**Kick-off: four-wheeled, four-wheel-steered rover with a robotic arm**

Our student team needs a rover for an outdoor Mars-style contest: it fetches objects, collects samples and drives over rocky sand. We build one a year. The members make and repair it in a teaching workshop with a saw, lathe, mill and welder; other work may be sent out. Bought parts, material and outside work should stay under €6,000.

**Driving**
- Contest limit: 50 kg ready to run, with battery.
- Parked, it fits a 1.2 m cube.
- 0.7 m/s on firm ground, 20° slopes with the arm folded, and turning on the spot.
- With any one wheel on a 150 mm rock, the other three stay on the ground. A 200 mm rock passes between the wheels.

**Arm**
- It picks up objects of up to 5 kg and 100 mm width from the ground.
- It holds 5 kg at 900 mm from the axis of its base, ahead and to both sides.
- The hand tilts and rolls.

**What it carries**
- Our battery: 22.2 V, 16 Ah, 190 x 75 x 65 mm, 2 kg. One charge lasts a one-hour mission, and the pack is changed without tools.
- Our computer (84 x 120 x 78 mm) and radio router (200 x 126 x 34 mm).
- A closed sample container of 5 litres.

**Safety and surroundings**
- One stop button halts every drive. Rover and arm then stay where they are, also on a slope.
- Dry sand and dust, up to 45 °C. No rain.

Please come back with a layout, the loads on each axis, and an honest list of what falls short.

## Design

## What the ground and the payload ask

I size for 52 kg empty and 57 kg loaded, about 3 above the estimate.

- **Slope:** 20° takes 52 x 9.81 x sin 20° = 174 N.
- **Wheel load:** on two diagonal wheels, each bears about 57 x 9.81 / 2 = 280 N.
- **Shoulder:** 5 kg at the arm's full 1,046 mm from the shoulder is 51 N m; the arm's own weight adds about 39, so 90 N m.
- **Knock:** I allow 830 N at an axle for a rock met at speed.

## Choices that set the layout

| Question | Taken | Rejected, and why |
|---|---|---|
| Four wheels on rough ground | A rocker each side, joined by a differential bar | Rigid frame: a 150 mm rock lifts a wheel. Springs: the body leans as the arm swings 90 N m about |
| Wheel motor | Through the wheel, tail outboard | Inboard: it hangs in the path of the 200 mm rock |
| Steering | Stepper and 50:1 worm | Upright planetary motor: needs a brake to hold its angle |
| Turntable | 30:1 cycloidal stage | One spur stage: a 15-tooth, module 1 pinion needs a 450 mm wheel; the platform is 280 wide |
| Shoulder, elbow | Self-locking linear actuators | Rotary reducers for 90 N m, with brakes: too dear for the budget |
| Wrist | Bevel differential, both motors in the forearm | Motors in series: one of about 0.45 kg rides on the hand |

## Rockers that share the load

The wheelbase is 736 mm and the track 620. Each rocker is a 35 x 3 mm tube of 6061. 280 N at 432 mm bends it by 121 N m, about 36 MPa at the pivot's hole; a knock met in reverse adds 830 x 0.238 = 197 N m, which makes 95. At the end of its swing the bar bends the frame's rear top tube, also 3 mm thick, by 280 x (0.432 + 0.336) x 336.5 / 255 / 2 = 142 N m, about 82 MPa. Beside a weld 6061 yields at about 105. That covers the top tube, but leaves the rocker about a tenth on an assumed knock: it needs a thicker wall at the pivot, and the welds' fatigue life has to be worked out. The bar's steel pin can't be welded to aluminium, so retaining compound and an M5 cross screw hold it in its post. The bar swings ±15°, which gives each rocker about ±20°; a 150 mm rock needs only 6°.

The price is stability. The bar gives both rockers equal moments, so the rover stands on a diamond, not on the rectangle of its wheels. The arm's load therefore has to be supervised.

## A wheel that turns round its own motor

The steering axis passes through the middle of the tyre. A leg runs over the tyre with 7 mm to spare and holds the motor housing outboard. The rim turns on two 60 x 78 x 10 bearings round that housing, and an 18/72-tooth star stage gives 4:1 more. Four wheels push with 4 x 6.2 / 0.095 = 261 N, which leaves 87 N for soft sand on the 20° slope.

The knock acts 149.5 mm below the lower steering bearing, and the bearings are 48 mm apart. They see 2.6 and 3.4 kN against static ratings of about 2.85 and 3.7. A tenth or less to spare doesn't prove them: the knock has to be measured, and larger bearings fitted if it is higher.

## Each axis, need against supply

| Axis | Need | Supply |
|---|---|---|
| Wheel | 4.1 N m on 20° | 1.7 x 4 x 0.92 = 6.26 N m, rated at 6.2 |
| Steering | about 6.6 N m of scrub (estimate) | 0.43 x 50 x 0.40 = 8.6 N m |
| Turntable | 93 x sin 10° = 16 N m on a 10° slope | 1.3 x 30 x 0.78 = 30 N m |
| Shoulder | 90 N m | 3,000 N x 37.6 mm = 113 N m, at full reach |
| Elbow | 45 N m, forearm and hand level | 1,000 N x 62 mm = 62 N m, at its shortest lever |
| Wrist | 12 N m | 2 x 3 x 42/16 x 0.95 = 15 N m |
| Fingers | 49 N at friction 0.5 | 150 N |

A crossed roller bearing, 95 mm across, takes the arm's tilting moment, so the cycloidal stage carries torque only. At the shoulder, two M6 screws hold each flange bearing by friction, 2,800 N against 1,500 N a side. Yokes bridge the shoulder actuator's eyes, so that its 10 mm pins hardly bend.

With the shoulder fully forward the elbow stands 665 mm up. Forearm and hand then hang 642 mm down to the grip point, so the fingers reach the ground.

## One rover a year: materials and processes

| Pieces | Material | Process, and what it asks |
|---|---|---|
| Frame, rockers | Aluminium 6061 tube, 2 and 3 mm; bearing plates 6 mm | Sawn, drilled, TIG-welded; straight tubes |
| Bar, its wings | Aluminium 6061 | Sawn, welded |
| Arm links, legs, cheeks | Aluminium 5052, mostly 3 mm | Laser, brake; close holes drilled after bending |
| Axles, steering shafts, actuator pins | 42CrMo4 | Turned; the pins ground |
| Cycloidal discs; ring and plate | 42CrMo4; 6061 | Milled; critical bores in one clamping |
| Bevel gears | 7075 | Turned, teeth milled |
| Rims, gearboxes, fingers | PA12 | Powder printed; bearing seats machined |
| Tyres | Rubber | Moulded in one piece, honeycomb with 2 mm webs |
| Floor, deck | MDF | Laser |

At this volume only the tyre gets a mould. Printing the rims and gearboxes avoids milling large hollow parts, which serves the budget. Motors, actuators, worm sets, bearings and belts are bought. Laser, brake, grinding, printing and moulding are sent out; the workshop does the rest, if its welder can TIG aluminium and its mill has CNC for the cycloidal discs, which the team has to tell us.

## Sand, heat and the stop button

The wheel, wrist and lower steering bearings are sealed types; the gripper's screw and its thrust bearings lie open and need cleaning. A fan behind a washable foam filter cools each wheel motor, and a thermistor lets the driver cut the current. Tolerance rings keep the wheel bearings tight when the nylon warms.

The stop button drops the main contactor. Its second contact cuts a separate line that enables the drivers and feeds the brakes of wheels and wrist, so these shut even while motors feed current back downhill. The worms, actuators and gripper screw lock themselves.

## Leads that must move

Wheel leads are wound three times round the rockers, and steering draws its slack from there. The leads of actuators and wrist motors have loose turns, 88 mm across, behind the turntable. The wrist motor in the crook of the elbow has one more turn on the upper arm. The gripper's ribbon keeps its spare length under the deck.

## Building and servicing

1. Weld and paint the frame; bond and screw the bar's pin into its post; fit the floor, bar and pivots.
2. Build four corners on the bench, bolt them to the rockers, and set the links until the body is level.
3. Fit the electrics, then the turntable with its drive.
4. Loop the belts over the wrist differential, put it into the forearm, and slide the motors in their slots to tension them.
5. Fit the arm, actuators, deck and sample box; lay the leads; slide in the battery.

The battery leaves at the rear once two straps are open. The filters come out behind the housings' end plates. Before each contest the welds of frame and rockers are searched for cracks, for aluminium tires sooner than steel.

## Against the brief

| Target | Verdict |
|---|---|
| 50 kg | Not shown, for the estimate is close and lacks the bar's lock: in steel, frame and rockers would weigh 8.7 kg and the rover 52 with its cable; in 6061 they weigh 5.6, which makes 52 - 3.1 = 48.9 kg and leaves 1.1 for the lock, the rockers' thicker walls and the skid plates; all parts have to be weighed before release. The rocker bearings' two outer housings are cast iron, for they bear about three times their rocker's load; plastic ones would save only 0.64 kg |
| 1.2 m cube | Met: about 1.1 x 1.0 x 1.0 m |
| 0.7 m/s | Met: 85 rpm gives 0.82 m/s with the tyre pressed in 3 mm |
| 20° slope | To be tested: 261 N against 174; a wheel should lift at about 29° |
| Turning on the spot | To be tested: needs about 51° of steering and has 90°, but the scrub torque is an estimate |
| 150 mm rock | Met: 6° of about 20° used |
| 200 mm between wheels | Met: 240 mm |
| 5 kg from the ground, 100 mm wide | Met: opens to 126 mm, and lifts 491 mm from the turntable's axis, inside the 600 allowed |
| 5 kg at 900 mm, ahead and to the sides | Missed: reach is 1,069 mm and the joints hold it, but over a front wheel the rover is on the point of tipping |
| Hand tilts and rolls | Met: ±90° and ±180° |
| One hour | To be tested: allows 16 A on average |
| Battery without tools | Met: two hook-and-loop straps and a plug |
| Computer, router, 5 litres | Met for size: box holds 5.8 litres. Still open: its lid is screwed on, so samples go in by hand; it needs a lid that the arm can open, unless the team wants to load it |
| Stop and hold | To be tested on a slope |
| Sand, 45 °C | To be tested |
| €6,000 | Not costed; served by tube frame, printed nylon, brushed motors and linear actuators. Needs quotes before release |

At full reach, 5 kg is allowed only within about 5° of straight ahead; elsewhere it must stay within about 600 mm. A steel frame would allow 10° and 700 mm, for its 3.1 kg would hold each rear wheel down with some 8 N more, but it would break the weight limit. The controller has to weigh the load and refuse the rest, and that program is still to be written. Before release, the differential bar also needs a lock, shut while the rover stands and the arm reaches out, even when the stop button cuts the power, so that the wheels' whole rectangle bears: on level ground, arm and load then shift the centre of gravity at most 93 / 529 = 0.18 m sideways, inside the wheels' 0.31. The lock's torque, its weight and the slope it allows have to be worked out. The model has no lock on the bar yet. Until the program works, the arm carries no load, and until the lock works, none beyond the limits above.

Two more points are unsettled: the motor housings hang 54 mm above the ground outside the wheels, where rocks can strike them, and need skid plates; and the tyre mould is dear for four tyres, so its price may call for another tyre. MDF tolerates no rain, but the brief expects none.

design.py (build123d, millimetres) builds the pieces and their assembly, and ends with product, the parts list, where each made piece names the folder of its shop programs. Part 1 of 5:

FILE: design.py
"""Four-wheel-steered competition rover with a rocker suspension and a five-axis arm with gripper.

The origin lies on the floor under the rockers' pivot; +x is forward.
"""
import math

from build123d import *


# ---------------------------------------------------------------- sizes: general
LEAD_IN = 0.5  # chamfer on shaft ends and seats
RUN = 0.04  # off a shaft that runs or slides
CLEAR = {3: 3.4, 4: 4.5, 5: 5.5, 6: 6.6, 8: 8.5, 10: 10.5}  # bolt holes
PILOT = {2.9: 2.4, 3.5: 2.9}  # holes for tapping screws
TIGHT = 0.06  # of a ring on or in nylon; these seats are machined after printing
DOWEL_TIGHT = 0.02  # off a reamed hole that grips a dowel
BEARING_TIGHT = 0.01  # of a ring on or in metal
PRINT_PLAY = 0.4  # beside a printed or bent face
GLUE = 0.05  # a side, in a glued seat
RIVET_HOLE, RIVET_HEAD = 7, 1  # M5 blind rivet nut
FLAT_HEAD = 9  # countersink for M4
TOOTH_THIN = 0.1  # backlash of each spur gear
PITCH = {3: 0.5, 4: 0.7, 5: 0.8, 6: 1, 8: 1.25, 10: 1.5, 12: 1.75}
HEXAGON = {3: 5.5, 4: 7, 5: 8, 6: 10, 8: 13, 10: 16, 12: 18}
NUT_HEIGHT = {3: 2.4, 4: 3.2, 5: 4.7, 6: 5.2, 8: 6.8, 10: 8.4, 12: 10.8}
BEARINGS = {  # bore, outside, width, inner ring's outside
    "608": (8, 22, 7, 12.5), "688": (8, 16, 5, 10.6), "698": (8, 19, 6, 11.5), "6001": (12, 28, 8, 17.1), "6002": (15, 32, 9, 20.4),
    "6800": (10, 19, 5, 12.9), "6801": (12, 21, 5, 14.9), "6812": (60, 78, 10, 66.3), "6902": (15, 28, 7, 19.2), "6904": (20, 37, 9, 25.1)}
CLINCH = {4: (5.4, 7.9), 5: (6.4, 8.7)}  # shank and body of a self-clinching nut
MAGNET_D, MAGNET_T = 6, 3
SENSOR_HOLES, SENSOR_SOCKET = [(-26, 0), (26, 0)], (11, 5.5, 4)  # the absolute angle sensors of the steering and the wrist
HOLDER_STEM, HOLDER_HEXAGON, HOLDER_H = 9, 17, 6.5  # an M6 screw: it clamps a bearing, and keeps a sensor's magnet 4 clear of the steel
HOLDER_HOLE, HOLDER_RELIEF = 12, 1.5

# ---------------------------------------------------------------- sizes: chassis
TUBE, TUBE_WALL, TUBE_CORNER = 25, 2, 2.8
FRAME_REAR, FRAME_FRONT, FRAME_SIDE = -204, 356, 250  # outer faces
FRAME_LOW, FRAME_TOP = 240, 456
FRAME_BED = FRAME_LOW + TUBE  # top of the bottom frame
RAIL_Y = FRAME_SIDE - TUBE / 2
KNEE_X, KNEE_POST_X, SLOPE = 213, 191.5, 36  # the top rails bend down to the front posts
FRONT_POST_TOP = 370
FRONT_POST_X, REAR_POST_X = FRAME_FRONT - TUBE / 2, FRAME_REAR + TUBE / 2
FLOOR_BOLT_Y, PANEL_BOLT_Z = 200, 296
PLATE_T, PLATE_W, PLATE_BORE = 6, 120, 52  # plates that carry the rockers' bearings
PLATFORM_X, PLATFORM_Y, PLATFORM_Z, PLATFORM_T = (200, 352), 140, 364, 8
PLATFORM_RAIL_Y, PLATFORM_RAIL_Z = 137.5, PLATFORM_Z - RIVET_HEAD - TUBE / 2
PLATFORM_RAIL_WALL = 3  # the arm pulls on its rivet nuts
TOP_CROSS_WALL = 3  # the differential bar's post bends this tube
PLATFORM_BOLTS = [(x, y) for x in (230, 305) for y in (-133, 133)]
FLOOR_T, FLOOR_Y = 5, 218
FLOOR_UNDER = FRAME_BED + RIVET_HEAD
FLOOR_Z = FLOOR_UNDER + FLOOR_T
DECK_X, DECK_Y, DECK_T = (-173, 92), 300, 5
DECK_UNDER = FRAME_TOP + RIVET_HEAD
DECK_Z = DECK_UNDER + DECK_T
DECK_BOLT_X = (-163, 48)
PANEL_T = 3

# ---------------------------------------------------------------- sizes: suspension
ROCKER, ROCKER_WALL = 35, 3
SLEEVE_D, SLEEVE_WALL, SLEEVE_HOLE = 10, 2, 10.2  # the steering bolts clamp through these
ROCKER_X, ROCKER_Y, ROCKER_Z = (-372, 468), 310, 332.5
BOSS_D, BOSS_L = 25, 41
AXLE_D, AXLE_SEAT = 20, 16
AXLE_Y = (185, 400)  # inner and outer end
AXLE_BORE, AXLE_BORE_DEEP = 10, 95
ROLLER_X = (REAR_POST_X, KNEE_POST_X)  # rollers on the rockers run on these posts and take the side loads
ROLLER_D, ROLLER_W, ROLLER_OUT, ROLLER_RISE, ROLLER_SCREW_X, ROLLER_SHEET = 32, 13, 26, 12, 16, 1.5
UCF_SIDE, UCF_BOLTS, UCF_FLANGE, UCF_HUB, UCF_HIGH, UCF_RING = 86, 64, 12, 25.5, 33.3, 28.2  # UCF204
BAR, BAR_WALL, BAR_END, BAR_RISE = 35, 2, 400, 4  # differential bar; its wings rise outward
BAR_FRONT, BAR_Z, BAR_CENTRE = -264, 489, 50
BAR_X = BAR_FRONT - BAR / 2
BAR_SWING = 15
BAR_POST_X, BAR_POST_Z, BAR_POST_W = -261, (410, 506), 50  # the post's rear face; its stub is cut from the same tube
BAR_POST_WALL, BAR_CENTRE_H = 3, 40
BAR_STOP, BAR_STOP_H, BAR_STOP_WALL = 120, 40, 3  # two arms bear the 244 N m of the rover resting on two diagonal wheels
BUFFER_L, BUFFER_W, BUFFER_T = 50, 20, 8
BAR_PIN_D, BAR_PIN_SEAT, BAR_PIN_THREAD, BAR_WASHER_T = 16, 18, 18, 3
BAR_BUSH_D, BAR_BUSH_L, BUSH_FLANGE, LINK_HOLE = 22, 16, 3, 11
ROCKER_PINHOLE_X, ROCKER_SCREW_X = -236, 208
LINK_X, LINK_Y, LINK_SPACER, LINK_ROD = -255, 336.5, 3, 135
LINK_TOP = BAR_Z + (LINK_Y - BAR_CENTRE / 2) * math.tan(math.radians(BAR_RISE))
ROD_END_BALL, ROD_END_WIDE, ROD_END_SHANK, ROD_END_THREAD = 15.88, 12, 36, 16

# ---------------------------------------------------------------- sizes: corner (origin on the steering axis, -y outboard)
CORNERS = {
    "front right": (432, -1, 7.2), "rear right": (-304, -1, 0), "front left": (400, 1, 7.2), "rear left": (-336, 1, 0)}
STEER_BOX_X, STEER_BOX_Y, STEER_BOX_Z, STEER_WALL = (-68, 36), 29, (240, 300), 2.5
STEER_SPLIT, STEER_FLOOR, STEER_POCKET, STEER_SPIGOT = 284, 252, 54, 4  # the upper part is a lid, centred in the wheel's pocket
STEER_SIDE_WALL, STEER_HOLLOW_END = 5, -47
STEER_RIBS = [(-68, -64), (-42, -38), (31, 36)]  # they fill the cheeks' joggles and bear on the rocker
LID_SCREW_R, LID_SCREW_Z = 31, 288
WORM_D, WORM_TEETH, WORM_FACE, WORM_WHEEL_D = 14, 50, 8, 53  # a matched set, module 1, one start
WORM_Z, WORM_X = 268, -(WORM_D + WORM_TEETH) / 2
WORM_THREAD, WORM_BEARING, WORM_TAIL = 10, (-20, 22), 70  # from the worm's middle
WORM_BORE, WORM_SHOULDER, WORM_PIN, WORM_SOCKET_END, WORM_GRUB = 8, 11.5, -15, 7, 14
WORM_HUB, WORM_RIM, WORM_WEB, WORM_WHEEL_THIN = 24, 42, 3, 0.14
STEER_BEARINGS, STEER_BEARING_Z = ("6904", "6002"), (240, 288)  # they bear 830 N at the axle: a rock met at full speed
STEER_SHAFT_D, STEER_SHAFT_BORE, STEER_BORE_END, STEER_SHOULDER, STEER_PIN_Z = 17, 10, 278, 22, 257
STEER_BOLTS = [(x, WORM_Z + dz) for x in (-62, 30) for dz in (-11, 11)]
CHEEK_T, CHEEK_BEND, CHEEK_JOGGLE, CHEEK_BOLT_X, CHEEK_EAR, CHEEK_WINDOW = 3, 4, 302.5, (-58, 26), 4, (18, 16)
STEPPER_BOSS = 28  # it passes the cheek and takes the motor's pilot
NEMA_SIDE, NEMA_LONG, NEMA_PITCH, NEMA_PILOT, NEMA_PILOT_H = 42.3, 48, 31, 22, 2  # NEMA 17
NEMA_HOLES = [(x * NEMA_PITCH / 2, y * NEMA_PITCH / 2) for x in (-1, 1) for y in (-1, 1)]
SENSOR_Z = 306
HORN_T, HORN_TOP, HORN_R, HORN_END, HORN_SIDE_SCREW = 3, 233, 36, -70, (-58, 216)
HORN_FLANGE, HORN_FLANGE_T = 46, 4
HORN_SCREWS = [(x, y) for x in (-8, 8) for y in (-15, 15)]
LEG_T, LEG_BEND, LEG_W, LEG_LOW, KNUCKLE_T = 3, 4, 40, 184, 2
LEG_Y, LEG_HOLE = (-134, 25), (-99, 212)  # the channel runs on under the horn, to the shaft's screws
LEG_FLOOR_Y, LEG_FLOOR_Z, LEG_SPIGOT = (-74, 22), 199, 16  # a welded floor closes the channel, and the shaft passes through both
LEG_BOLTS = [(-8, -45), (8, -45)]
KNUCKLE_BOLT_Y, KNUCKLE_BOLT_Z, UPRIGHT_WALL = (-118, -88), (148, 195), 4

# ---------------------------------------------------------------- sizes: wheel (z along the axle, inboard; x up)
WHEEL_R, TREAD = 95, 3
TYRE_W, TYRE_CELLS, TYRE_WALL = 120, 16, 2  # 80 Shore A: about 3 mm at 125 N, and it takes a blow of 10 J with under 700 N
TYRE_NODES = [(91, 4.5), (81, 8), (69, 5), (61, 8)]  # radius and angle of the honeycomb's corners, from the tread to the rim
TYRE_BORE = 117.5  # 2 % under the rim: it is soaped and stretched on
TREAD_BARS, TREAD_BAR, TREAD_SLANT, TREAD_RIB = 18, 11, 30, 7
RIM_D, RIM_Z, RIM_KEY, RIM_WALL, RIM_HUB = 120, (-TYRE_W / 2, TYRE_W / 2), 6, 2, 90
WHEEL_BEARING_Z = (RIM_Z[0], 23)
WHEEL_SEAT = 81  # a tolerance ring keeps each bearing tight while the nylon grows with heat
DISC_D, DISC_T, DISC_SCREW_R, CUP_SCREW_R = 126, 2, 54, 17
COLLAR_D, COLLAR_T, COLLAR_SCREW_R = 104, 8, 47
HOUSING_D, HOUSING_Z = 82, (-140, -74)
WHEEL_MOTOR_D, WHEEL_GEARBOX, WHEEL_CAN = 42, 50, 67  # gearbox and 775 can alike
WHEEL_TAIL_D, WHEEL_TAIL = 38, 28  # the tail holds brake and encoder
THERMISTOR, THERMISTOR_Z = (1.5, 5, 12), -55  # thick, wide, long
DUCT_D, DUCT_RIB, DUCT_TURN_Z, DUCT_OUT_Z, PLENUM_D = 54, 8, (4, 22), (-112, -82), (60, 77)  # the motor's cooling air
FAN_SIDE, FAN_T, FAN_PITCH, FAN_BORE, FAN_Z = 40, 10, 32, 37.4, -122
FILTER_SIDE, FILTER_T, LEAD_WAY = 44, 5, ((24, 35), 12)  # open-cell foam behind the end plate's slot
MOTOR_FACE, CARRIER_D, CARRIER_T, CARRIER_SPIGOT, TIE_R = 30, 65, 7, 3, 26  # the spigot lies in the inboard bearing
SUN_TEETH, PLANET_TEETH, RING_TEETH, STAR_Z = 18, 27, 72, (38, 50)  # module 1
RING_SEAT, RING_LUGS, RING_LUG = 84, 8, 6  # the rim's bore centres the ring gear, and the lugs drive the rim
SUN_BORE = 8 + RUN  # on the motor's shaft, with retaining compound
PLANET_HUB, PLANET_FOOT, PLANET_BORE = 10, MOTOR_FACE + CARRIER_T + 0.1, 5.1
PLANET_R = (SUN_TEETH + PLANET_TEETH) / 2

# ---------------------------------------------------------------- sizes: turntable (origin on its axis)
YAW_X = 272
SLEW_BORE, SLEW_D, SLEW_W, SLEW_INNER_R, SLEW_OUTER_R, SLEW_RACE = 35, 95, 15, 22.5, 41.5, 66  # crossed rollers
SLEW_Z = PLATFORM_Z - SLEW_W
TURNTABLE_D, TURNTABLE_NECK, TURNTABLE_Z, TURNTABLE_SCREW_R = 104, 58, (373, 381), 44
CYCLOID_PINS, CYCLOID_R, CYCLOID_PIN, CYCLOID_THROW = 31, 31, 3, 0.75  # 30 : 1
CYCLOID_Z, CYCLOID_T, CYCLOID_PLATE_Z = (324, 332), 5, (314, 322)
CYCLOID_WALL_D, CYCLOID_RIB, CYCLOID_FLANGE_T, CYCLOID_LIP = 75, 11, 5, 3  # the lip centres the ring on the slewing bearing
OUTPUT_PIN, OUTPUT_PIN_L, OUTPUT_ROLLER, OUTPUT_R = 6, 26, 8, 21
OUTPUT_HOLE = OUTPUT_ROLLER + 2 * CYCLOID_THROW + 0.1
OUTPUT_FLANGE_D, OUTPUT_FLANGE_Z, OUTPUT_SPIGOT, OUTPUT_BORE = 58, 339, 3, 17
HEAD_SEAT, HEAD_SUNK = 7.5, 4.4  # counterbore for M4
PLATFORM_BORE, HUB_FOOT, HUB_BORE = 74, 354, 25  # the platform stays clear of the bearing's inner ring
YAW_RANGE, LUG_R, LUG_W, PEG_R, PEG_D = 135, 68, 14, 64, 8  # a lug of the turntable meets a peg at each end
FLAG_R, FLAG_SPAN, HOME_SWITCH = 58, (40, 180), (8, 25, 8)  # a sector covers the home switch on one side of home only
YAW_MOTOR_HOLES, YAW_PILOT, YAW_SHAFT_PLAY = [(x, y) for x in (-35, 13) for y in (-15, 15)], 13, 0.1

# ---------------------------------------------------------------- sizes: arm (each link: x along it, z across, origin on its pivot)
SHOULDER = (295, 437)
SHOULDER_LEAN, FOREARM_DIP, HAND_DIP = 119.5, 30.4, 61
BRACKET_T, BRACKET_Y, BRACKET_X, BRACKET_LOBE = 4, 57, (209, 336), 36
BRACKET_PIN = (228, 433)
ARM_T, ARM_BEND = 3, 4
UPPER_Y, UPPER_WEB, UPPER_WEB_X = 68, -89, (79, 369)
UPPER_WINDOW_X, UPPER_WINDOW_Y = (137, 303), 25
ELBOW, ELBOW_LOBE, SHOULDER_LOBE = (510, -104), 47, 42
LIFT_PIN, LIFT_LOBE = (366, 38), 20  # to clear the brake's punch
REACH_PIN = (144, -38.5)
FORE_Y, FORE_WEB, FORE_BRIDGE_X, FORE_WEB_X = 56, 60, (-46, 1), (106, 318)
FORE_STRIP = 40
HORN_PIN, HORN_LOBE, HORN_PINHOLE = (-122, -16), 23, (-116, -32)
WRIST, WRIST_NOSE = (427, -10), 37
FORE_SLOT_X, FORE_SLOT_Z = 357, (-49, 28)
PIVOT_D, PIVOT_BORE, PIVOT_L = 15, 8.5, 190
KFL_BOLTS, KFL_HOLE, KFL_FLANGE, KFL_HUB, KFL_HIGH, KFL_RING = 53, 7, 6, 11.5, 18.5, 23  # KFL002
KFL_WALL_HOLE = 6.2  # close on its M6 screws
KFL_EARS = {"bracket": -60, "shoulder": 60, "elbow": 30, "forearm": 180}  # from the link's x toward its z
PIN_D, PIN_HUB_D, PIN_HUB_L, PIN_HUB_SCREW_R = 10, 33, 12, 12
PIN_HUB_FLANGE, PIN_HUB_BOSS, SHORT_PIN, LONG_PIN = 4.5, 18, 118, 140
ACTUATORS = {  # turn: where the motor lies about the tube; slot: across both eyes
    "shoulder": dict(shut=320, stroke=150, lug=28, rod=25, tube=38, motor=46, can=92, gearbox=45, slot=6.2, turn=180),
    "elbow": dict(shut=305, stroke=200, lug=20, rod=20, tube=33, motor=38, can=84, gearbox=30, slot=0, turn=0)}
YOKE_T, YOKE_FRONT, YOKE_BACK, YOKE_GRUB = 16, 11, 14, 31  # these stiffen the shoulder actuator's pins
YOKE_LEAN = 81  # the lower one faces the middle of the actuator's swing

# ---------------------------------------------------------------- sizes: wrist and gripper (x along the hand, origin at the wrist's centre)
WRIST_MOTORS = {1: (84.7, 28), -1: (115.5, -24)}  # by the side that the belt runs on
WRIST_MOTOR_FACE, WRIST_EAR_R, WRIST_EARS = 27, 26, (150, 300)
WRIST_GEARBOX, WRIST_CAN, WRIST_BRAKE, WRIST_MOTOR_SHAFT = 39.5, 40, 12, 28  # the shaft's end runs in a bearing at the wall
BELT_PITCH, BELT_W, BELT_Y, BELT_CORD, BELT_BACK = 5, 15, 34, 0.57, 1.17  # HTD 5M
SMALL_PULLEY, LARGE_PULLEY, PULLEY_W, PULLEY_FLANGE = 16, 42, 16, 1
BELT_TAKE_UP, WRIST_SPACER_D, WRIST_SPACER_WALL, WRIST_STUD = 3, 10, 2.5, 150  # the motors slide in slots to tension the belts
MITRE_MODULE, MITRE_TEETH, MITRE_THIN, MITRE_FRONT = 2.5, 24, 0.25, 22
MITRE_BACK = BELT_Y - (PULLEY_W - BELT_W) / 2 - PULLEY_FLANGE
SIDE_GEAR_BACK, SIDE_GEAR_HEXAGON = 50.9, 28
ROLL_GEAR_NOSE, ROLL_NOSE_D, ROLL_GEAR_BACK, ROLL_HUB_D, ROLL_SCREW_R = 14, 33, 41, 48, 19
WRIST_SHAFT_D, WRIST_SHAFT_Y, SPIDER_D, ROLL_PIN_D = 8, (-84, 70), 26, 15
CAP_H, CAP_HOLE, SENSOR_SPACER = 13.5, 9.5, 25  # the pitch sensor stands over a cap nut on the shaft's left end
WRIST_SHAFT_PLAIN, WRIST_BUSH_D = FORE_Y + 3, 12
BEAM_T, BEAM_Y, BEAM_Z, BEAM_X = 3, 112, 26, (41, 93)
BEAM_EDGE, BEAM_EAR = 83, 20  # the flanges are narrower between their ears
BLOCK_T = 15
BLOCK_SCREW_X = (54, 77)
LEAD_X, LEAD_OFFSET = 70, 7  # T8 x 2 right and left hand
THRUST_BORE, THRUST_D, THRUST_T = 5, 12, 4  # F5-12M: one on each side of the idler block holds the screw both ways
SENSOR_LEAD_Z = 14.5  # the roll sensor's lead passes behind the motor block
GUIDE_D, GUIDE_SEAT, GUIDES = 10, 11, [(87, -11.5), (87, 11.5)]
GUIDE_BUSH_D, GUIDE_BUSH_L = 12, 10  # lined with PTFE, they run dry
BLOCK_FRONT = 96  # 3 past the beam, for a wall round the guide rods
NUT_SEAT, NUT_FLANGE_T = 12.5, 3.5  # the lead nut's flange pushes the finger shut
FINGER_T, FINGER_W, FINGER_X, FINGER_PAD, FINGER_TIP, FINGER_BULGE = 40, 34, (56.5, 97), 182, 258, (150, 52)
FINGER_NOTCH, FINGER_WALL, PAD_T = 210, 3.5, 2
PADS = {"Inner pad": (FINGER_PAD, FINGER_NOTCH - 2), "Tip pad": (FINGER_NOTCH + 2, FINGER_TIP)}
FINGER_HOLLOW = [(101, 9), (119, 20), (140, 23), (164, 20.5), (186, 11.5), (186, 7.5), (238, 7.5), (238, 15), (208, 33.5), (179, 44.5),
                 (150, 48), (123, 44), (101, 32)]
FINGER_GAP = 30

# ---------------------------------------------------------------- sizes: what the deck and the floor carry
BOX_X, BOX_Y, BOX_H, BOX_END_T, BOX_SHEET = (-104, 60), 112, 169, 5, 1
BOX_BOSSES, BOX_SEAM_Z = [(-84, 141), (-68, 29)], (49, 97, 145)
BOX_PINHOLES = [(-98, 69), (-98, 93), (-98, 117), (46, 108), (52, 8)]
BOX_PAD_D, BOX_PAD_T, BOX_PAD_INSET = 28, 3, 8
BOX_ANGLE_X, BOX_FOOT_X, BOX_STRAP_Z, ANGLE_T = -26, 10, 81, 1.5
STRAP_LEG, STRAP_W, STRAP_HOLE, STRAP_SPARE_HOLE = 44, 16, 34, 16
ANGLE_LEG, ANGLE_W, ANGLE_HOLE, ANGLE_PITCH = 22, 56, 14, 40
ROUTER_AT, ROUTER_SIZE, ROUTER_SCREW_X = (-62, -200), (200, 126, 34), 60
ANTENNA_PITCH, ANTENNA_H = 68, 210
CONVERTER_AT, CONVERTER_HOLES = (-158, -283), [(-8, -10), (8, 10)]
STOP_AT = (-135, 195)
COMPUTER_AT, COMPUTER_SIZE = (-140, -122), (84, 120, 78)
COMPUTER_HOLES = [(x, y) for x in (-30, 30) for y in (-48, 48)]
BATTERY_AT, BATTERY_SIZE, BATTERY_CAP_H = (-137, 72), (75, 190, 65), 18  # two straps hold it; it slides out at the rear
BATTERY_STRAP_Y, BATTERY_STRAP_W, BATTERY_STRAP_T = 45, 20, 1.5
POWER_BOARD_AT, POWER_BOARD = (22, 30), (100, 130)
CONTROL_BOARD_AT, CONTROL_BOARD = (70, -118), (130, 100)
POWER_INLETS, POWER_OUTLETS = [(-11, -52), (11, -52)], [(x, y) for x in (-42, 42) for y in (-28, -4, 20, 44)]
BLADE_FUSE_X, XT60_PITCH = 24, 7.2
FUSE_PEGS = [(math.copysign(BLADE_FUSE_X, x), y + math.copysign(XT60_PITCH / 2, x)) for x, y in POWER_OUTLETS[3:5]]  # the wheel drivers' fuses
STEPPER_SOCKETS, SENSOR_SOCKETS = ([(x, y) for x in (-42, -14, 14, 42)] for y in (-43, 43))
CONTROL_INLET, CONTROL_STOP, CONTROL_BUS, CONTROL_TILT, CONTROL_USB = (-57, 14), (-57, -4), (57, 26), (57, 9), (-24, 20)
TILT_AT, TILT_HOLES = (150, -50), [(0, -10), (0, 10)]
BOARD_T, BOARD_SPACER, BOARD_EDGE = 1.6, 6, 4
RACK_AT, RACK_SLOTS, RACK_PITCH, DRIVER_SIZE = (40, 143), 5, 20, (62, 64)
CONTACTOR_AT, CONTACTOR_HOLES = (135, -197), [(-26, 0), (26, 0)]
FUSE_AT, FUSE_SIZE, FUSE_HOLES = (-30, -122), (32, 52, 26), [(0, -33), (0, 33)]


# ---------------------------------------------------------------- features that many pieces share
X, Y, Z = Vector(1, 0, 0), Vector(0, 1, 0), Vector(0, 0, 1)
ADD, CUT = Mode.ADD, Mode.SUBTRACT
FROM_FOOT = (Align.CENTER, Align.CENTER, Align.MIN)
SIDES = (-1, 1)


def polar(r, angle, centre=(0, 0)):
    return (centre[0] + r * math.cos(math.radians(angle)), centre[1] + r * math.sin(math.radians(angle)))


def ring(r, count, start=0, centre=(0, 0)):
    return [polar(r, start + 360 * n / count, centre) for n in range(count)]


def both(half):
    return (-half, half)


def axis(at, way=Z, side=None):
    """A place whose z points along way."""
    way = Vector(way)
    return Plane(origin=at, x_dir=side or (X if abs(way.X) < 0.9 else Z), z_dir=way).location


def block(x, y, z, mode=ADD):
    with Locations((sum(x) / 2, sum(y) / 2, sum(z) / 2)):
        Box(abs(x[1] - x[0]), abs(y[1] - y[0]), abs(z[1] - z[0]), mode=mode)


def stations(level, points, along):
    """Places at one level of an axis; points give the two other coordinates, in x, y, z order."""
    if along == "X":
        return [axis((level, a, b), X) for a, b in points]
    if along == "Y":
        return [axis((a, level, b), Y) for a, b in points]
    return [axis((a, b, level), Z) for a, b in points]


def barrel(d, span, points=((0, 0),), along="Z", mode=ADD):
    with Locations(*stations(min(span), points, along)):
        Cylinder(d / 2, abs(span[1] - span[0]), align=FROM_FOOT, mode=mode)


def bore(d, span, points=((0, 0),), along="Z"):
    barrel(d, span, points, along, CUT)


def sink(wide, narrow, mouth, inward, points=((0, 0),), along="Z"):
    """A 90 degree cone at the mouth of a hole that runs inward (+1 or -1) along the axis."""
    deep = (wide - narrow) / 2
    radii = (wide / 2, narrow / 2)[::inward]
    with Locations(*stations(min(mouth, mouth + inward * deep), points, along)):
        Cone(*radii, deep, align=FROM_FOOT, mode=CUT)


def seat(d, mouth, floor, points=((0, 0),), along="Z"):
    """A bore with a lead-in chamfer at its mouth."""
    bore(d, (mouth, floor), points, along)
    sink(d + 2 * LEAD_IN, d, mouth, 1 if floor > mouth else -1, points, along)


def shaft_outline(start, *steps, lead=LEAD_IN):
    """(radius, z) along steps of (diameter, end), with a chamfer at each end."""
    outline, z = [], start
    for d, end in steps:
        outline += [(d / 2, z), (d / 2, end)]
        z = end
    (first, _), (last, _) = outline[0], outline[-1]
    return [(first - lead, start), (first, start + lead), *outline[1:-1], (last, z - lead), (last - lead, z)]


def shaft(start, *steps, lead=LEAD_IN):
    with BuildSketch(Plane.XZ) as half:
        Polygon((0, start), *shaft_outline(start, *steps, lead=lead), (0, steps[-1][1]), align=None)
    revolve(half.sketch, Axis.Z)


def rounded(corners):
    """A face from corners (x, y) or (x, y, radius)."""
    with BuildSketch() as face:
        with BuildLine():
            Polyline(*[c[:2] for c in corners], close=True)
        make_face()
        for x, y, radius in [c for c in corners if len(c) == 3]:
            fillet(face.vertices().sort_by_distance((x, y, 0))[0], radius)
    return face.sketch


def tangent(point, centre, r, hand):
    """Where a line from point touches a circle; hand +1 keeps the circle on the line's left."""
    dx, dy = point[0] - centre[0], point[1] - centre[1]
    return polar(r, math.degrees(math.atan2(dy, dx) + hand * math.acos(r / math.hypot(dx, dy))), centre)


def lobed(corners):
    """As rounded, anticlockwise; a corner (centre, r) is a round lobe that both its edges touch."""
    with BuildSketch() as face:
        with BuildLine():
            path = []
            for n, corner in enumerate(corners):
                if isinstance(corner[0], tuple):
                    centre, r = corner
                    start = tangent(corners[n - 1], centre, r, 1)
                    end = tangent(corners[(n + 1) % len(corners)], centre, r, -1)
                    a, b = (math.degrees(math.atan2(p[1] - centre[1], p[0] - centre[0])) for p in (start, end))
                    ThreePointArc(start, polar(r, a + (b - a) % 360 / 2, centre), end)
                    path.append((start, end))
                else:
                    path.append((corner[:2], corner[:2]))
            for n in range(len(path)):
                Line(path[n - 1][1], path[n][0])
        make_face()
        for x, y, radius in [c for c in corners if len(c) == 3]:
            fillet(face.vertices().sort_by_distance((x, y, 0))[0], radius)
    return face.sketch


def folded(middle, t, r):
    """The section of sheet t thick along a middle line, bent with the inside radius r."""
    ways = [(Vector(b) - Vector(a)).normalized() for a, b in zip(middle, middle[1:])]
    edges = []
    for hand in SIDES:
        edge = []
        for n, point in enumerate(middle):
            before, after = ways[max(n - 1, 0)], ways[min(n, len(ways) - 1)]
            at = Vector(point) + Z.cross(before + after) * (hand * t / 2 / (1 + before.dot(after)))
            turn = before.cross(after).Z * hand
            edge.append((at.X, at.Y) if abs(turn) < 1e-6 else (at.X, at.Y, r if turn > 0 else r + t))
        edges.append(edge)
    return rounded(edges[0] + edges[1][::-1])


def prism(face, span, along="Z", mode=ADD):
    """A face in the two other coordinates, drawn out along an axis."""
    low, high = sorted(span)
    plane = {"X": Plane.YZ.offset(low), "Y": Plane.XZ.offset(-high), "Z": Plane.XY.offset(low)}[along]
    extrude(plane * face, amount=high - low, dir=plane.z_dir, mode=mode)


def box_tube(w, h, wall, span, along):
    with BuildSketch() as section:
        RectangleRounded(w, h, TUBE_CORNER + wall - TUBE_WALL)
        RectangleRounded(w - 2 * wall, h - 2 * wall, TUBE_CORNER - TUBE_WALL, mode=CUT)
    prism(section.sketch, span, along)


def flat_hole(d, across):
    """A motor shaft's section: round, with a flat toward +x."""
    with BuildSketch() as section:
        Circle(d / 2)
        with Locations((across - d / 2, 0)):
            Rectangle(d, d, align=(Align.MIN, Align.CENTER), mode=CUT)
    return section.sketch


def tooth_flank(module, teeth, thin, tip, root):
    """Foot, middle and tip of an involute flank (20 degrees) as (radius, angle from the tooth's middle)."""
    pitch, pressure = module * teeth / 2, math.radians(20)
    base = pitch * math.cos(pressure)
    foot, top = max(base, pitch - root * module), pitch + tip * module
    flank = []
    for r in (foot, 0.55 * foot + 0.45 * top, top):
        slope = math.acos(base / r)
        half = (math.pi * module / 2 - thin) / (2 * pitch) + math.tan(pressure) - pressure - math.tan(slope) + slope
        flank.append((r, math.degrees(half)))
    return flank


def gear_face(module, teeth, thin=TOOTH_THIN, tip=1, root=1.25):
    """A spur gear with a tooth on +x."""
    flank, floor, step = tooth_flank(module, teeth, thin, tip, root), module * (teeth / 2 - root), 360 / teeth
    (foot, wide), _, (top, narrow) = flank
    with BuildSketch() as face:
        with BuildLine():
            for n in range(teeth):
                at = n * step
                for hand in SIDES:
                    ThreePointArc(*[polar(r, at + hand * half) for r, half in flank])
                    if foot > floor + 0.01:
                        Line(polar(floor, at + hand * wide), polar(foot, at + hand * wide))
                ThreePointArc(polar(top, at - narrow), polar(top, at), polar(top, at + narrow))
                ThreePointArc(polar(floor, at + wide), polar(floor, at + step / 2), polar(floor, at + step - wide))
        make_face()
    return face.sketch


def pulley_radius(teeth):
    return teeth * BELT_PITCH / 2 / math.pi - BELT_CORD


def pulley_face(teeth):
    with BuildSketch() as face:
        Circle(pulley_radius(teeth))
        with PolarLocations(pulley_radius(teeth), teeth):
            SlotOverall(4.4, 3.2, mode=CUT)  # HTD 5M groove
    return face.sketch


def corner_holes(size):
    return [(x * (size[0] / 2 - BOARD_EDGE), y * (size[1] / 2 - BOARD_EDGE)) for x in SIDES for y in SIDES]


def moved(points, to):
    return [(x + to[0], y + to[1]) for x, y in points]


# ---------------------------------------------------------------- chassis
def make_cross_bar():
    with BuildPart() as bar:
        box_tube(TUBE, TUBE, TUBE_WALL, both(FRAME_SIDE), "Y")
        bore(RIVET_HOLE, (0, TUBE), [(0, y) for y in both(FLOOR_BOLT_Y)])
    return bar.part


def make_cross_tube():
    with BuildPart() as tube:
        box_tube(TUBE, TUBE, TUBE_WALL, both(FRAME_SIDE - TUBE), "Y")
        bore(RIVET_HOLE, (0, TUBE), [(0, y) for y in both(FLOOR_BOLT_Y)])
    return tube.part


def make_top_cross_tube():
    with BuildPart() as tube:
        box_tube(TUBE, TUBE, TOP_CROSS_WALL, both(FRAME_SIDE - TUBE), "Y")
    return tube.part


def make_side_rail():
    with BuildPart() as rail:
        box_tube(TUBE, TUBE, TUBE_WALL, (FRAME_REAR + TUBE, FRAME_FRONT - TUBE), "X")
    return rail.part


def make_post():
    with BuildPart() as post:
        box_tube(TUBE, TUBE, TUBE_WALL, (FRAME_BED, FRAME_TOP - TUBE), "Z")
        bore(RIVET_HOLE, (-TUBE, 0), [(0, PANEL_BOLT_Z)], "Y")
    return post.part


def make_front_post():
    with BuildPart() as post:
        box_tube(TUBE, TUBE, TUBE_WALL, (FRAME_BED, FRONT_POST_TOP), "Z")
        bore(RIVET_HOLE, (-TUBE, 0), [(0, PANEL_BOLT_Z)], "Y")
    return post.part


def slant_cut(x, angle, keep):
    """A saw cut through the axis at x, leaning by angle toward +x at the top."""
    split(bisect_by=Plane(origin=(x, 0, 0), z_dir=(math.cos(math.radians(angle)), 0, -math.sin(math.radians(angle)))), keep=keep)


KNEE_MIDDLE = KNEE_X - TUBE / 2 * math.tan(math.radians(SLOPE / 2))  # where the two tubes' axes meet
SLOPE_L = (FRAME_FRONT - TUBE - KNEE_MIDDLE) / math.cos(math.radians(SLOPE))


def make_top_rail():
    with BuildPart() as rail:
        box_tube(TUBE, TUBE, TUBE_WALL, (FRAME_REAR, KNEE_X + TUBE), "X")
        slant_cut(KNEE_MIDDLE, SLOPE / 2, Keep.BOTTOM)
        bore(RIVET_HOLE, (0, TUBE), [(x, 0) for x in DECK_BOLT_X])
    return rail.part


def make_sloping_rail():
    with BuildPart() as rail:
        box_tube(TUBE, TUBE, TUBE_WALL, (-TUBE, SLOPE_L + TUBE), "X")
        slant_cut(0, -SLOPE / 2, Keep.TOP)
        slant_cut(SLOPE_L, -SLOPE, Keep.BOTTOM)
    return rail.part


def make_platform_post():
    with BuildPart() as post:
        box_tube(TUBE, TUBE, TUBE_WALL, (FRAME_BED, PLATFORM_RAIL_Z - TUBE / 2), "Z")
    return post.part


PLATFORM_RAIL_X = (KNEE_POST_X - TUBE / 2, FRAME_FRONT)
PLATFORM_RAIL_HOLES = [(x, y - PLATFORM_RAIL_Y) for x, y in PLATFORM_BOLTS if y > 0]


def make_platform_rail():
    with BuildPart() as rail:
        box_tube(TUBE, TUBE, PLATFORM_RAIL_WALL, PLATFORM_RAIL_X, "X")
        bore(RIVET_HOLE, (0, TUBE), PLATFORM_RAIL_HOLES)
    return rail.part


UCF_HOLES = ring(UCF_BOLTS / math.sqrt(2), 4)


def make_bearing_plate():
    with BuildPart() as plate:
        block(both(PLATE_W / 2), (FRAME_LOW + 5 - ROCKER_Z, FRAME_TOP - 5 - ROCKER_Z), (0, PLATE_T))
        bore(PLATE_BORE, (0, PLATE_T))
        bore(CLEAR[10], (0, PLATE_T), UCF_HOLES)
    return plate.part


def make_bar_stub():
    with BuildPart() as stub:
        box_tube(BAR_POST_W, TUBE, BAR_POST_WALL, (BAR_POST_X + TUBE, FRAME_REAR), "X")
    return stub.part


def make_bar_post():
    with BuildPart() as post:
        box_tube(TUBE, BAR_POST_W, BAR_POST_WALL, BAR_POST_Z, "Z")
        bore(BAR_PIN_SEAT, both(TUBE), [(0, BAR_Z)], "X")
        bore(CLEAR[5], both(BAR_POST_W), [(0, BAR_Z)], "Y")  # a screw crosses the pin here
    return post.part


BAR_DIP = BAR_SWING - BAR_RISE  # of the lower wing at the end of the swing


def make_bar_stop():
    """One arm; it slopes as the wing that lands on it."""
    with BuildPart() as stop:
        box_tube(TUBE, BAR_STOP_H, BAR_STOP_WALL, (-TUBE, BAR_STOP), "X")
        slant_cut(0, -BAR_DIP, Keep.TOP)
    return stop.part


def make_bar_buffer():
    with BuildPart() as buffer:
        block((-BUFFER_L, 0), both(BUFFER_W / 2), (0, BUFFER_T))
    return buffer.part


BAR_PIN_L = BAR + 2 * BUSH_FLANGE + 0.5


def make_bar_pin():
    with BuildPart() as pin:
        shaft(-TUBE - 2, (BAR_PIN_SEAT - RUN, 0), (BAR_PIN_D - RUN, BAR_PIN_L), (10, BAR_PIN_L + BAR_PIN_THREAD))
        bore(CLEAR[5], both(BAR_PIN_SEAT), [(0, -TUBE / 2)], "Y")
    return pin.part


PEG_ANGLE = YAW_RANGE + math.degrees(math.asin((LUG_W + PEG_D) / 2 / PEG_R))
PEGS = [polar(PEG_R, angle, (YAW_X, 0)) for angle in both(PEG_ANGLE)]


def make_platform():
    with BuildPart() as platform:
        block(PLATFORM_X, both(PLATFORM_Y), (0, PLATFORM_T))
        fillet(platform.edges().filter_by(Axis.Z), 4)
        bore(PLATFORM_BORE, (0, PLATFORM_T), [(YAW_X, 0)])
        bore(4, (0, PLATFORM_T), ring(SLEW_OUTER_R, 8, 0, (YAW_X, 0)))  # M4, for the slewing ring
        bore(CLEAR[5], (0, PLATFORM_T), PLATFORM_BOLTS)
        bore(PEG_D - DOWEL_TIGHT, (0, PLATFORM_T), PEGS)
    return platform.part


BATTERY_SCREWS = [(x * 22, y * (BATTERY_SIZE[1] / 2 + 10)) for x in SIDES for y in SIDES]
RACK_L = RACK_SLOTS * RACK_PITCH + 8
RACK_SCREWS = [(x * (RACK_L / 2 + 9), 0) for x in SIDES]
POWER_HOLES = corner_holes(POWER_BOARD) + [(x, 8) for x in both(POWER_BOARD[0] / 2 - BOARD_EDGE)]  # two more between the terminals
CONTROL_HOLES = corner_holes(CONTROL_BOARD)
FLOOR_M3 = moved(COMPUTER_HOLES, COMPUTER_AT) + moved(POWER_HOLES, POWER_BOARD_AT) + moved(CONTROL_HOLES, CONTROL_BOARD_AT) + moved(TILT_HOLES, TILT_AT)
FLOOR_BOLT_X = (REAR_POST_X, KNEE_POST_X)
FLOOR_BOLTS = [(x, y) for x in FLOOR_BOLT_X for y in both(FLOOR_BOLT_Y)]


def make_floor():
    with BuildPart() as floor:
        span, front = (0, FLOOR_T), KNEE_POST_X + TUBE / 2
        block((FRAME_REAR, front), both(FLOOR_Y), span)
        for y in both(PLATFORM_RAIL_Y):  # notches round the platform's posts
            block((front - TUBE - 3, front), (y - TUBE / 2 - 3, y + TUBE / 2 + 3), span, CUT)
        for x, y in moved([(x, y) for x in both(BATTERY_SIZE[0] / 2 + 1) for y in both(BATTERY_STRAP_Y)], BATTERY_AT):
            block((x - 2, x + 2), (y - BATTERY_STRAP_W / 2 - 1, y + BATTERY_STRAP_W / 2 + 1), span, CUT)  # the battery's straps
        bore(CLEAR[5], span, FLOOR_BOLTS)
        bore(CLEAR[3], span, FLOOR_M3)
        bore(CLEAR[4], span, moved(BATTERY_SCREWS, BATTERY_AT) + moved(RACK_SCREWS, RACK_AT) + moved(CONTACTOR_HOLES, CONTACTOR_AT)
             + moved(FUSE_HOLES, FUSE_AT))
    return floor.part


def make_side_panel():
    with BuildPart() as panel:
        rear, drop = KNEE_POST_X - TUBE / 2, math.tan(math.radians(SLOPE))
        knee = FRAME_TOP - TUBE
        prism(rounded([(rear, FLOOR_Z + 10), (FRAME_FRONT - 2, FLOOR_Z + 10), (FRAME_FRONT - 2, knee - (FRAME_FRONT - KNEE_X) * drop + 12),
                       (KNEE_X + 12, knee), (rear, knee)]), (0, PANEL_T))
        bore(CLEAR[5], (0, PANEL_T), [(x, PANEL_BOLT_Z) for x in (KNEE_POST_X, FRONT_POST_X)])
    return panel.part


DECK_BOLTS = [(x, y) for x in DECK_BOLT_X for y in both(RAIL_Y)]
ROUTER_SCREWS = [(x, 0) for x in both(ROUTER_SCREW_X)]
DECK_M3 = moved(ROUTER_SCREWS, ROUTER_AT) + moved(CONVERTER_HOLES, CONVERTER_AT)


def make_deck():
    with BuildPart() as deck:
        span = (0, DECK_T)
        block(DECK_X, both(DECK_Y), span)
        bore(CLEAR[5], span, DECK_BOLTS + [(x, y) for x in (-47, 56) for y in both(DECK_Y - 24)])
        bore(CLEAR[3], span, DECK_M3)
        bore(CLEAR[4], span, [(BOX_FOOT_X, y) for y in both(BOX_Y + FOOT_HOLE)])
        bore(22.3, span, [STOP_AT])  # 22 mm push-button hole
    return deck.part


# ---------------------------------------------------------------- suspension
ROCKER_BOLT_X = [end + hand * inset for end, hand in zip(ROCKER_X, (1, -1))
                 for inset in (CHEEK_BOLT_X[0] - STEER_BOX_X[0], CHEEK_BOLT_X[1] - STEER_BOX_X[0])]
ROLLER_SCREWS = [(x + dx, 0) for x in ROLLER_X for dx in both(ROLLER_SCREW_X)]


def make_rocker():
    with BuildPart() as rocker:
        box_tube(ROCKER, ROCKER, ROCKER_WALL, ROCKER_X, "X")
        bore(BOSS_D, both(ROCKER), along="Y")
        bore(SLEEVE_HOLE, both(ROCKER), [(x, 0) for x in ROCKER_BOLT_X], "Y")
        bore(LINK_HOLE, both(ROCKER), [(LINK_X, 0)], "Y")
        bore(PILOT[3.5], (0, ROCKER), ROLLER_SCREWS, "Y")
        bore(PILOT[3.5], (-ROCKER, 0), [(ROCKER_SCREW_X, 0)], "Y")
        bore(4, (-ROCKER, 0), [(ROCKER_PINHOLE_X, 0)], "Y")
    return rocker.part


def make_roller_bracket():
    """Its plate lies on y = 0."""
    with BuildPart() as bracket:
        block(both(ROLLER_SCREW_X + 6), (0, ROLLER_SHEET), both(15))
        cheek_face = lobed([(0, 15), (0, -15), ((ROLLER_OUT, ROLLER_RISE), 7)])
        for hand in SIDES:
            prism(cheek_face, (hand * (ROLLER_W + 1) / 2, hand * ((ROLLER_W + 1) / 2 + ROLLER_SHEET)), "X")
        barrel(5, both(ROLLER_W / 2 + 1), [(ROLLER_OUT, ROLLER_RISE)], "X")
        for hand in SIDES:  # the axle's heads
            barrel(8, (hand * (ROLLER_W / 2 + 1), hand * (ROLLER_W / 2 + 3.5)), [(ROLLER_OUT, ROLLER_RISE)], "X")
        bore(4, (0, ROLLER_SHEET), [(x, 0) for x in both(ROLLER_SCREW_X)], "Y")
    return bracket.part


def make_roller():
    with BuildPart() as wheel:
        barrel(ROLLER_D, both(ROLLER_W / 2), [(ROLLER_OUT, ROLLER_RISE)], "X")
        fillet(wheel.edges().filter_by(GeomType.CIRCLE), 2.5)
        bore(5.1, both(ROLLER_W), [(ROLLER_OUT, ROLLER_RISE)], "X")
    return wheel.part


def make_rocker_sleeve():
    with BuildPart() as sleeve:
        barrel(SLEEVE_D, both(ROCKER / 2))
        bore(SLEEVE_D - 2 * SLEEVE_WALL, both(ROCKER / 2))
    return sleeve.part


def make_rocker_boss():
    with BuildPart() as boss:
        shaft(-BOSS_L / 2, (BOSS_D - 0.1, BOSS_L / 2))
        seat(AXLE_SEAT, -BOSS_L / 2, BOSS_L / 2)
    return boss.part


def make_axle():
    with BuildPart() as axle:
        shaft(AXLE_Y[0], (AXLE_D, FRAME_SIDE - TUBE + UCF_HIGH), (BOSS_D, ROCKER_Y - BOSS_L / 2),
              (AXLE_SEAT - RUN, ROCKER_Y + BOSS_L / 2 - 1), (12, AXLE_Y[1]))
        bore(AXLE_BORE, (AXLE_Y[0], AXLE_Y[0] + AXLE_BORE_DEEP))
    return axle.part


WING_L = (BAR_END - BAR_CENTRE / 2) / math.cos(math.radians(BAR_RISE))
WING_HOLES = [(y - BAR_CENTRE / 2) / math.cos(math.radians(BAR_RISE)) for y in (LINK_Y, LINK_Y - 50)]

def make_bar_wing():
    with BuildPart() as wing:
        box_tube(BAR, BAR, BAR_WALL, (-BAR, WING_L), "X")
        slant_cut(0, BAR_RISE, Keep.TOP)
        bore(LINK_HOLE, both(BAR), [(x, 0) for x in WING_HOLES], "Y")
    return wing.part


def make_bar_centre():
    with BuildPart() as centre:
        block(both(BAR / 2), both(BAR_CENTRE / 2), both(BAR_CENTRE_H / 2))
        bore(BAR_BUSH_D, both(BAR), along="X")
    return centre.part


def make_bar_washer():
    with BuildPart() as washer:
        barrel(50, (0, BAR_WASHER_T))
        bore(CLEAR[10], (0, BAR_WASHER_T))
    return washer.part


def make_link_spacer():
    with BuildPart() as spacer:
        shaft(-ROCKER, (LINK_HOLE - 0.1, 0), (13, LINK_SPACER), lead=0.3)  # it passes through the tube, which the bolt can't crush
        bore(8.1, both(ROCKER))
    return spacer.part


def make_ucf_housing():
    with BuildPart() as housing:
        with BuildSketch():
            RectangleRounded(UCF_SIDE, UCF_SIDE, (UCF_SIDE - UCF_BOLTS) / 2, rotation=45)
        extrude(amount=UCF_FLANGE)
        fillet(housing.edges().group_by(Axis.Z)[-1], 1.5)
        with Locations((0, 0, UCF_FLANGE)):
            Cone(29.5, 27.5, UCF_HUB - UCF_FLANGE, align=FROM_FOOT)
        with Locations(axis((0, 0, 19.5), (1, 1, 0), Z)):  # grease nipple
            Cylinder(3.5, 34, align=FROM_FOOT)
            Cylinder(2.2, 38, align=FROM_FOOT)
        bore(UCF_RING + 0.1, (0, UCF_HUB))
        bore(44, (UCF_HUB - 3, UCF_HUB))
        bore(66, (0, 4))
        bore(12, (0, UCF_FLANGE), UCF_HOLES)
    return housing.part


UCF_GRUB = UCF_HIGH - 4.3


def make_ucf_inner_ring():
    with BuildPart() as inner:
        shaft(UCF_HIGH - 31, (UCF_RING, UCF_HIGH))
        bore(AXLE_D, (0, UCF_HIGH))
        bore(6, (0, UCF_RING), [(0, UCF_GRUB)], "X")
    return inner.part


def make_rod_end():
    with BuildPart() as body:
        barrel(22, both(4.5), along="Y")
        fillet(body.edges().filter_by(GeomType.CIRCLE), 1.3)
        barrel(12.5, (-ROD_END_SHANK, -9.5))
        with BuildSketch(Plane.XY.offset(-ROD_END_SHANK)):
            RegularPolygon(7, 6, major_radius=False)
        extrude(amount=5)
        bore(8, (-ROD_END_SHANK, ROD_END_THREAD - ROD_END_SHANK))
        Sphere(ROD_END_BALL / 2 + 0.03, mode=CUT)
    return body.part


def make_rod_end_ball():
    with BuildPart() as ball:
        Sphere(ROD_END_BALL / 2)
        Box(ROD_END_BALL, ROD_END_WIDE, ROD_END_BALL, mode=Mode.INTERSECT)
        bore(8, both(ROD_END_WIDE), along="Y")
    return ball.part


def make_flanged_bush(d, outside, flange, flange_t, length=8):
    """Its flange's underside lies on z = 0."""
    with BuildPart() as bush:
        shaft(flange_t - length, (outside, 0), (flange, flange_t), lead=0.3)
        bore(d, both(length))
    return bush.part


# ---------------------------------------------------------------- steering
WORM_AXIS = [(WORM_X, WORM_Z)]
WORM_ENDS = (WORM_BEARING[0] - BEARINGS["698"][2], WORM_BEARING[1] + BEARINGS["6800"][2])  # the outer faces of its bearings
WORM_WAY = 16  # inside the shoulder and the spacer that hold the outer rings
WORM_KEY_HOLE = [(WORM_X, WORM_GRUB)]  # a key reaches the worm shaft's set screw here, and a screw then shuts the hole
STEPPER_FACE = STEER_BOX_Y + CHEEK_T - 0.2  # of the boss
STEPPER_PILOT_Y = STEER_BOX_Y + CHEEK_T - NEMA_PILOT_H
LID_SCREWS = ring(LID_SCREW_R, 4, 45)
LOWER_RING, UPPER_RING = (BEARINGS[size] for size in STEER_BEARINGS)
ROCKER_UNDER = ROCKER_Z - ROCKER / 2


def steering_box(span, hollow_end):
    """The worm gearbox's outside between two heights. Its closed sides carry the bolts; the hollow between them opens upward"""
    block(STEER_BOX_X, both(STEER_BOX_Y), span)
    with BuildSketch() as hollow:
        with Locations((STEER_BOX_X[0] + 4, span[0] + STEER_WALL)):
            Rectangle(hollow_end - STEER_BOX_X[0] - 4, span[1] - span[0], align=Align.MIN)
        with Locations(*STEER_BOLTS):
            Circle(4.8, mode=CUT)
    prism(hollow.sketch, both(STEER_BOX_Y - STEER_SIDE_WALL), "Y", CUT)
    bore(6.5, (STEER_BOX_Y - 3.5, STEER_BOX_Y), moved(NEMA_HOLES, WORM_AXIS[0]), "Y")  # room for the motor's screw heads


def make_steering_box_lower():
    """The worm's two bearings and the motor's pilot lie in one bore of this part."""
    with BuildPart() as body:
        low, (_, outside, wide, _) = STEER_BOX_Z[0], LOWER_RING
        steering_box((low, STEER_SPLIT), STEER_HOLLOW_END - 5)
        barrel(STEPPER_BOSS, (STEER_BOX_Y, STEPPER_FACE), WORM_AXIS, "Y")
        seat(STEER_POCKET, STEER_SPLIT, STEER_FLOOR)
        bore(outside - 4, (low, STEER_FLOOR))
        seat(outside - TIGHT, low, STEER_BEARING_Z[0] + wide)
        bore(WORM_WAY, both(STEER_BOX_Y), WORM_AXIS, "Y")
        bore(BEARINGS["6800"][1], (WORM_ENDS[0], STEPPER_FACE), WORM_AXIS, "Y")
        seat(NEMA_PILOT + RUN, STEPPER_FACE, STEPPER_PILOT_Y, WORM_AXIS, "Y")
        block(both(7), both(STEER_BOX_Y), (STEER_PIN_Z - 3, STEER_PIN_Z + 3), CUT)  # the wheel's pin is pressed in here
        bore(CLEAR[4], both(STEER_BOX_Y), STEER_BOLTS, "Y")
        bore(PILOT[3.5], (STEER_SPLIT - 10, STEER_SPLIT), LID_SCREWS)
        bore(4, (WORM_Z, STEER_SPLIT), WORM_KEY_HOLE)
    return body.part


def make_steering_box_upper():
    with BuildPart() as lid:
        high, outside, (_, lead_y, lead_z) = STEER_BOX_Z[1], UPPER_RING[1], SENSOR_SOCKET
        steering_box((STEER_SPLIT, high), STEER_HOLLOW_END + 5)
        shaft(STEER_SPLIT - STEER_SPIGOT, (STEER_POCKET - RUN, STEER_SPLIT + 1))
        barrel(8, (high, SENSOR_Z), SENSOR_HOLES)
        knee = CHEEK_JOGGLE - CHEEK_T / 2 * math.tan(math.radians(22.5))
        side = [(STEER_BOX_Y, high - 1), (STEER_BOX_Y, knee, CHEEK_BEND), (ROCKER / 2, knee + STEER_BOX_Y - ROCKER / 2), (ROCKER / 2, ROCKER_UNDER)]
        for span in STEER_RIBS:
            prism(rounded(side + [(-y, *rest) for y, *rest in side[::-1]]), span, "X")
            block(span, (lead_y - 2, lead_y + 2), (SENSOR_Z + lead_z - 2, ROCKER_UNDER), CUT)  # the sensor's lead
        bore(outside - 4, (STEER_FLOOR, high))
        seat(outside - TIGHT, high, STEER_BEARING_Z[1])
        bore(4, (STEER_SPLIT, high), LID_SCREWS)
        bore(8, (LID_SCREW_Z, high), LID_SCREWS)
        bore(PILOT[2.9], (SENSOR_Z - 10, SENSOR_Z), SENSOR_HOLES)
        bore(PILOT[3.5], (STEER_SPLIT, high), WORM_KEY_HOLE)
    return lid.part


def make_worm_spacer():
    """Between the inboard bearing's outer ring and the motor's pilot."""
    with BuildPart() as spacer:
        barrel(BEARINGS["6800"][1] - 0.1, (WORM_ENDS[1], STEPPER_PILOT_Y))
        bore(WORM_WAY, (WORM_ENDS[1], STEPPER_PILOT_Y))
    return spacer.part


def cheek(hand):
    """A joggled plate from the gearbox's side to the rocker's, with an ear at each pair of bolts."""
    low, high = STEER_BOX_Y + CHEEK_T / 2, ROCKER / 2 + CHEEK_T / 2
    middle = [(low, STEER_BOX_Z[0]), (low, CHEEK_JOGGLE), (high, CHEEK_JOGGLE + low - high), (high, ROCKER_Z + ROCKER / 2)]
    prism(folded([(hand * y, z) for y, z in middle], CHEEK_T, CHEEK_BEND), STEER_BOX_X, "X")
    with BuildSketch() as ears:
        with Locations((sum(STEER_BOX_X) / 2, WORM_Z)):
            RectangleRounded(STEER_BOX_X[1] - STEER_BOX_X[0] + 2 * CHEEK_EAR, 40, 6)
    prism(ears.sketch, (hand * STEER_BOX_Y, hand * (STEER_BOX_Y + CHEEK_T)), "Y")
    bore(CLEAR[5], both(2 * low), [(x, ROCKER_Z) for x in (*CHEEK_BOLT_X, sum(CHEEK_BOLT_X) / 2)], "Y")
    bore(CLEAR[4], both(2 * low), STEER_BOLTS, "Y")


def make_outer_cheek():
    with BuildPart() as plate:
        cheek(-1)
        with BuildSketch() as window:
            with Locations(*WORM_AXIS):
                RectangleRounded(*CHEEK_WINDOW, 2)
        prism(window.sketch, both(2 * STEER_BOX_Y), "Y", CUT)
    return plate.part


def make_inner_cheek():
    with BuildPart() as plate:
        cheek(1)
        bore(STEPPER_BOSS + 2 * PRINT_PLAY, both(2 * STEER_BOX_Y), WORM_AXIS, "Y")
        bore(CLEAR[3], both(2 * STEER_BOX_Y), moved(NEMA_HOLES, (WORM_X, WORM_Z)), "Y")
    return plate.part
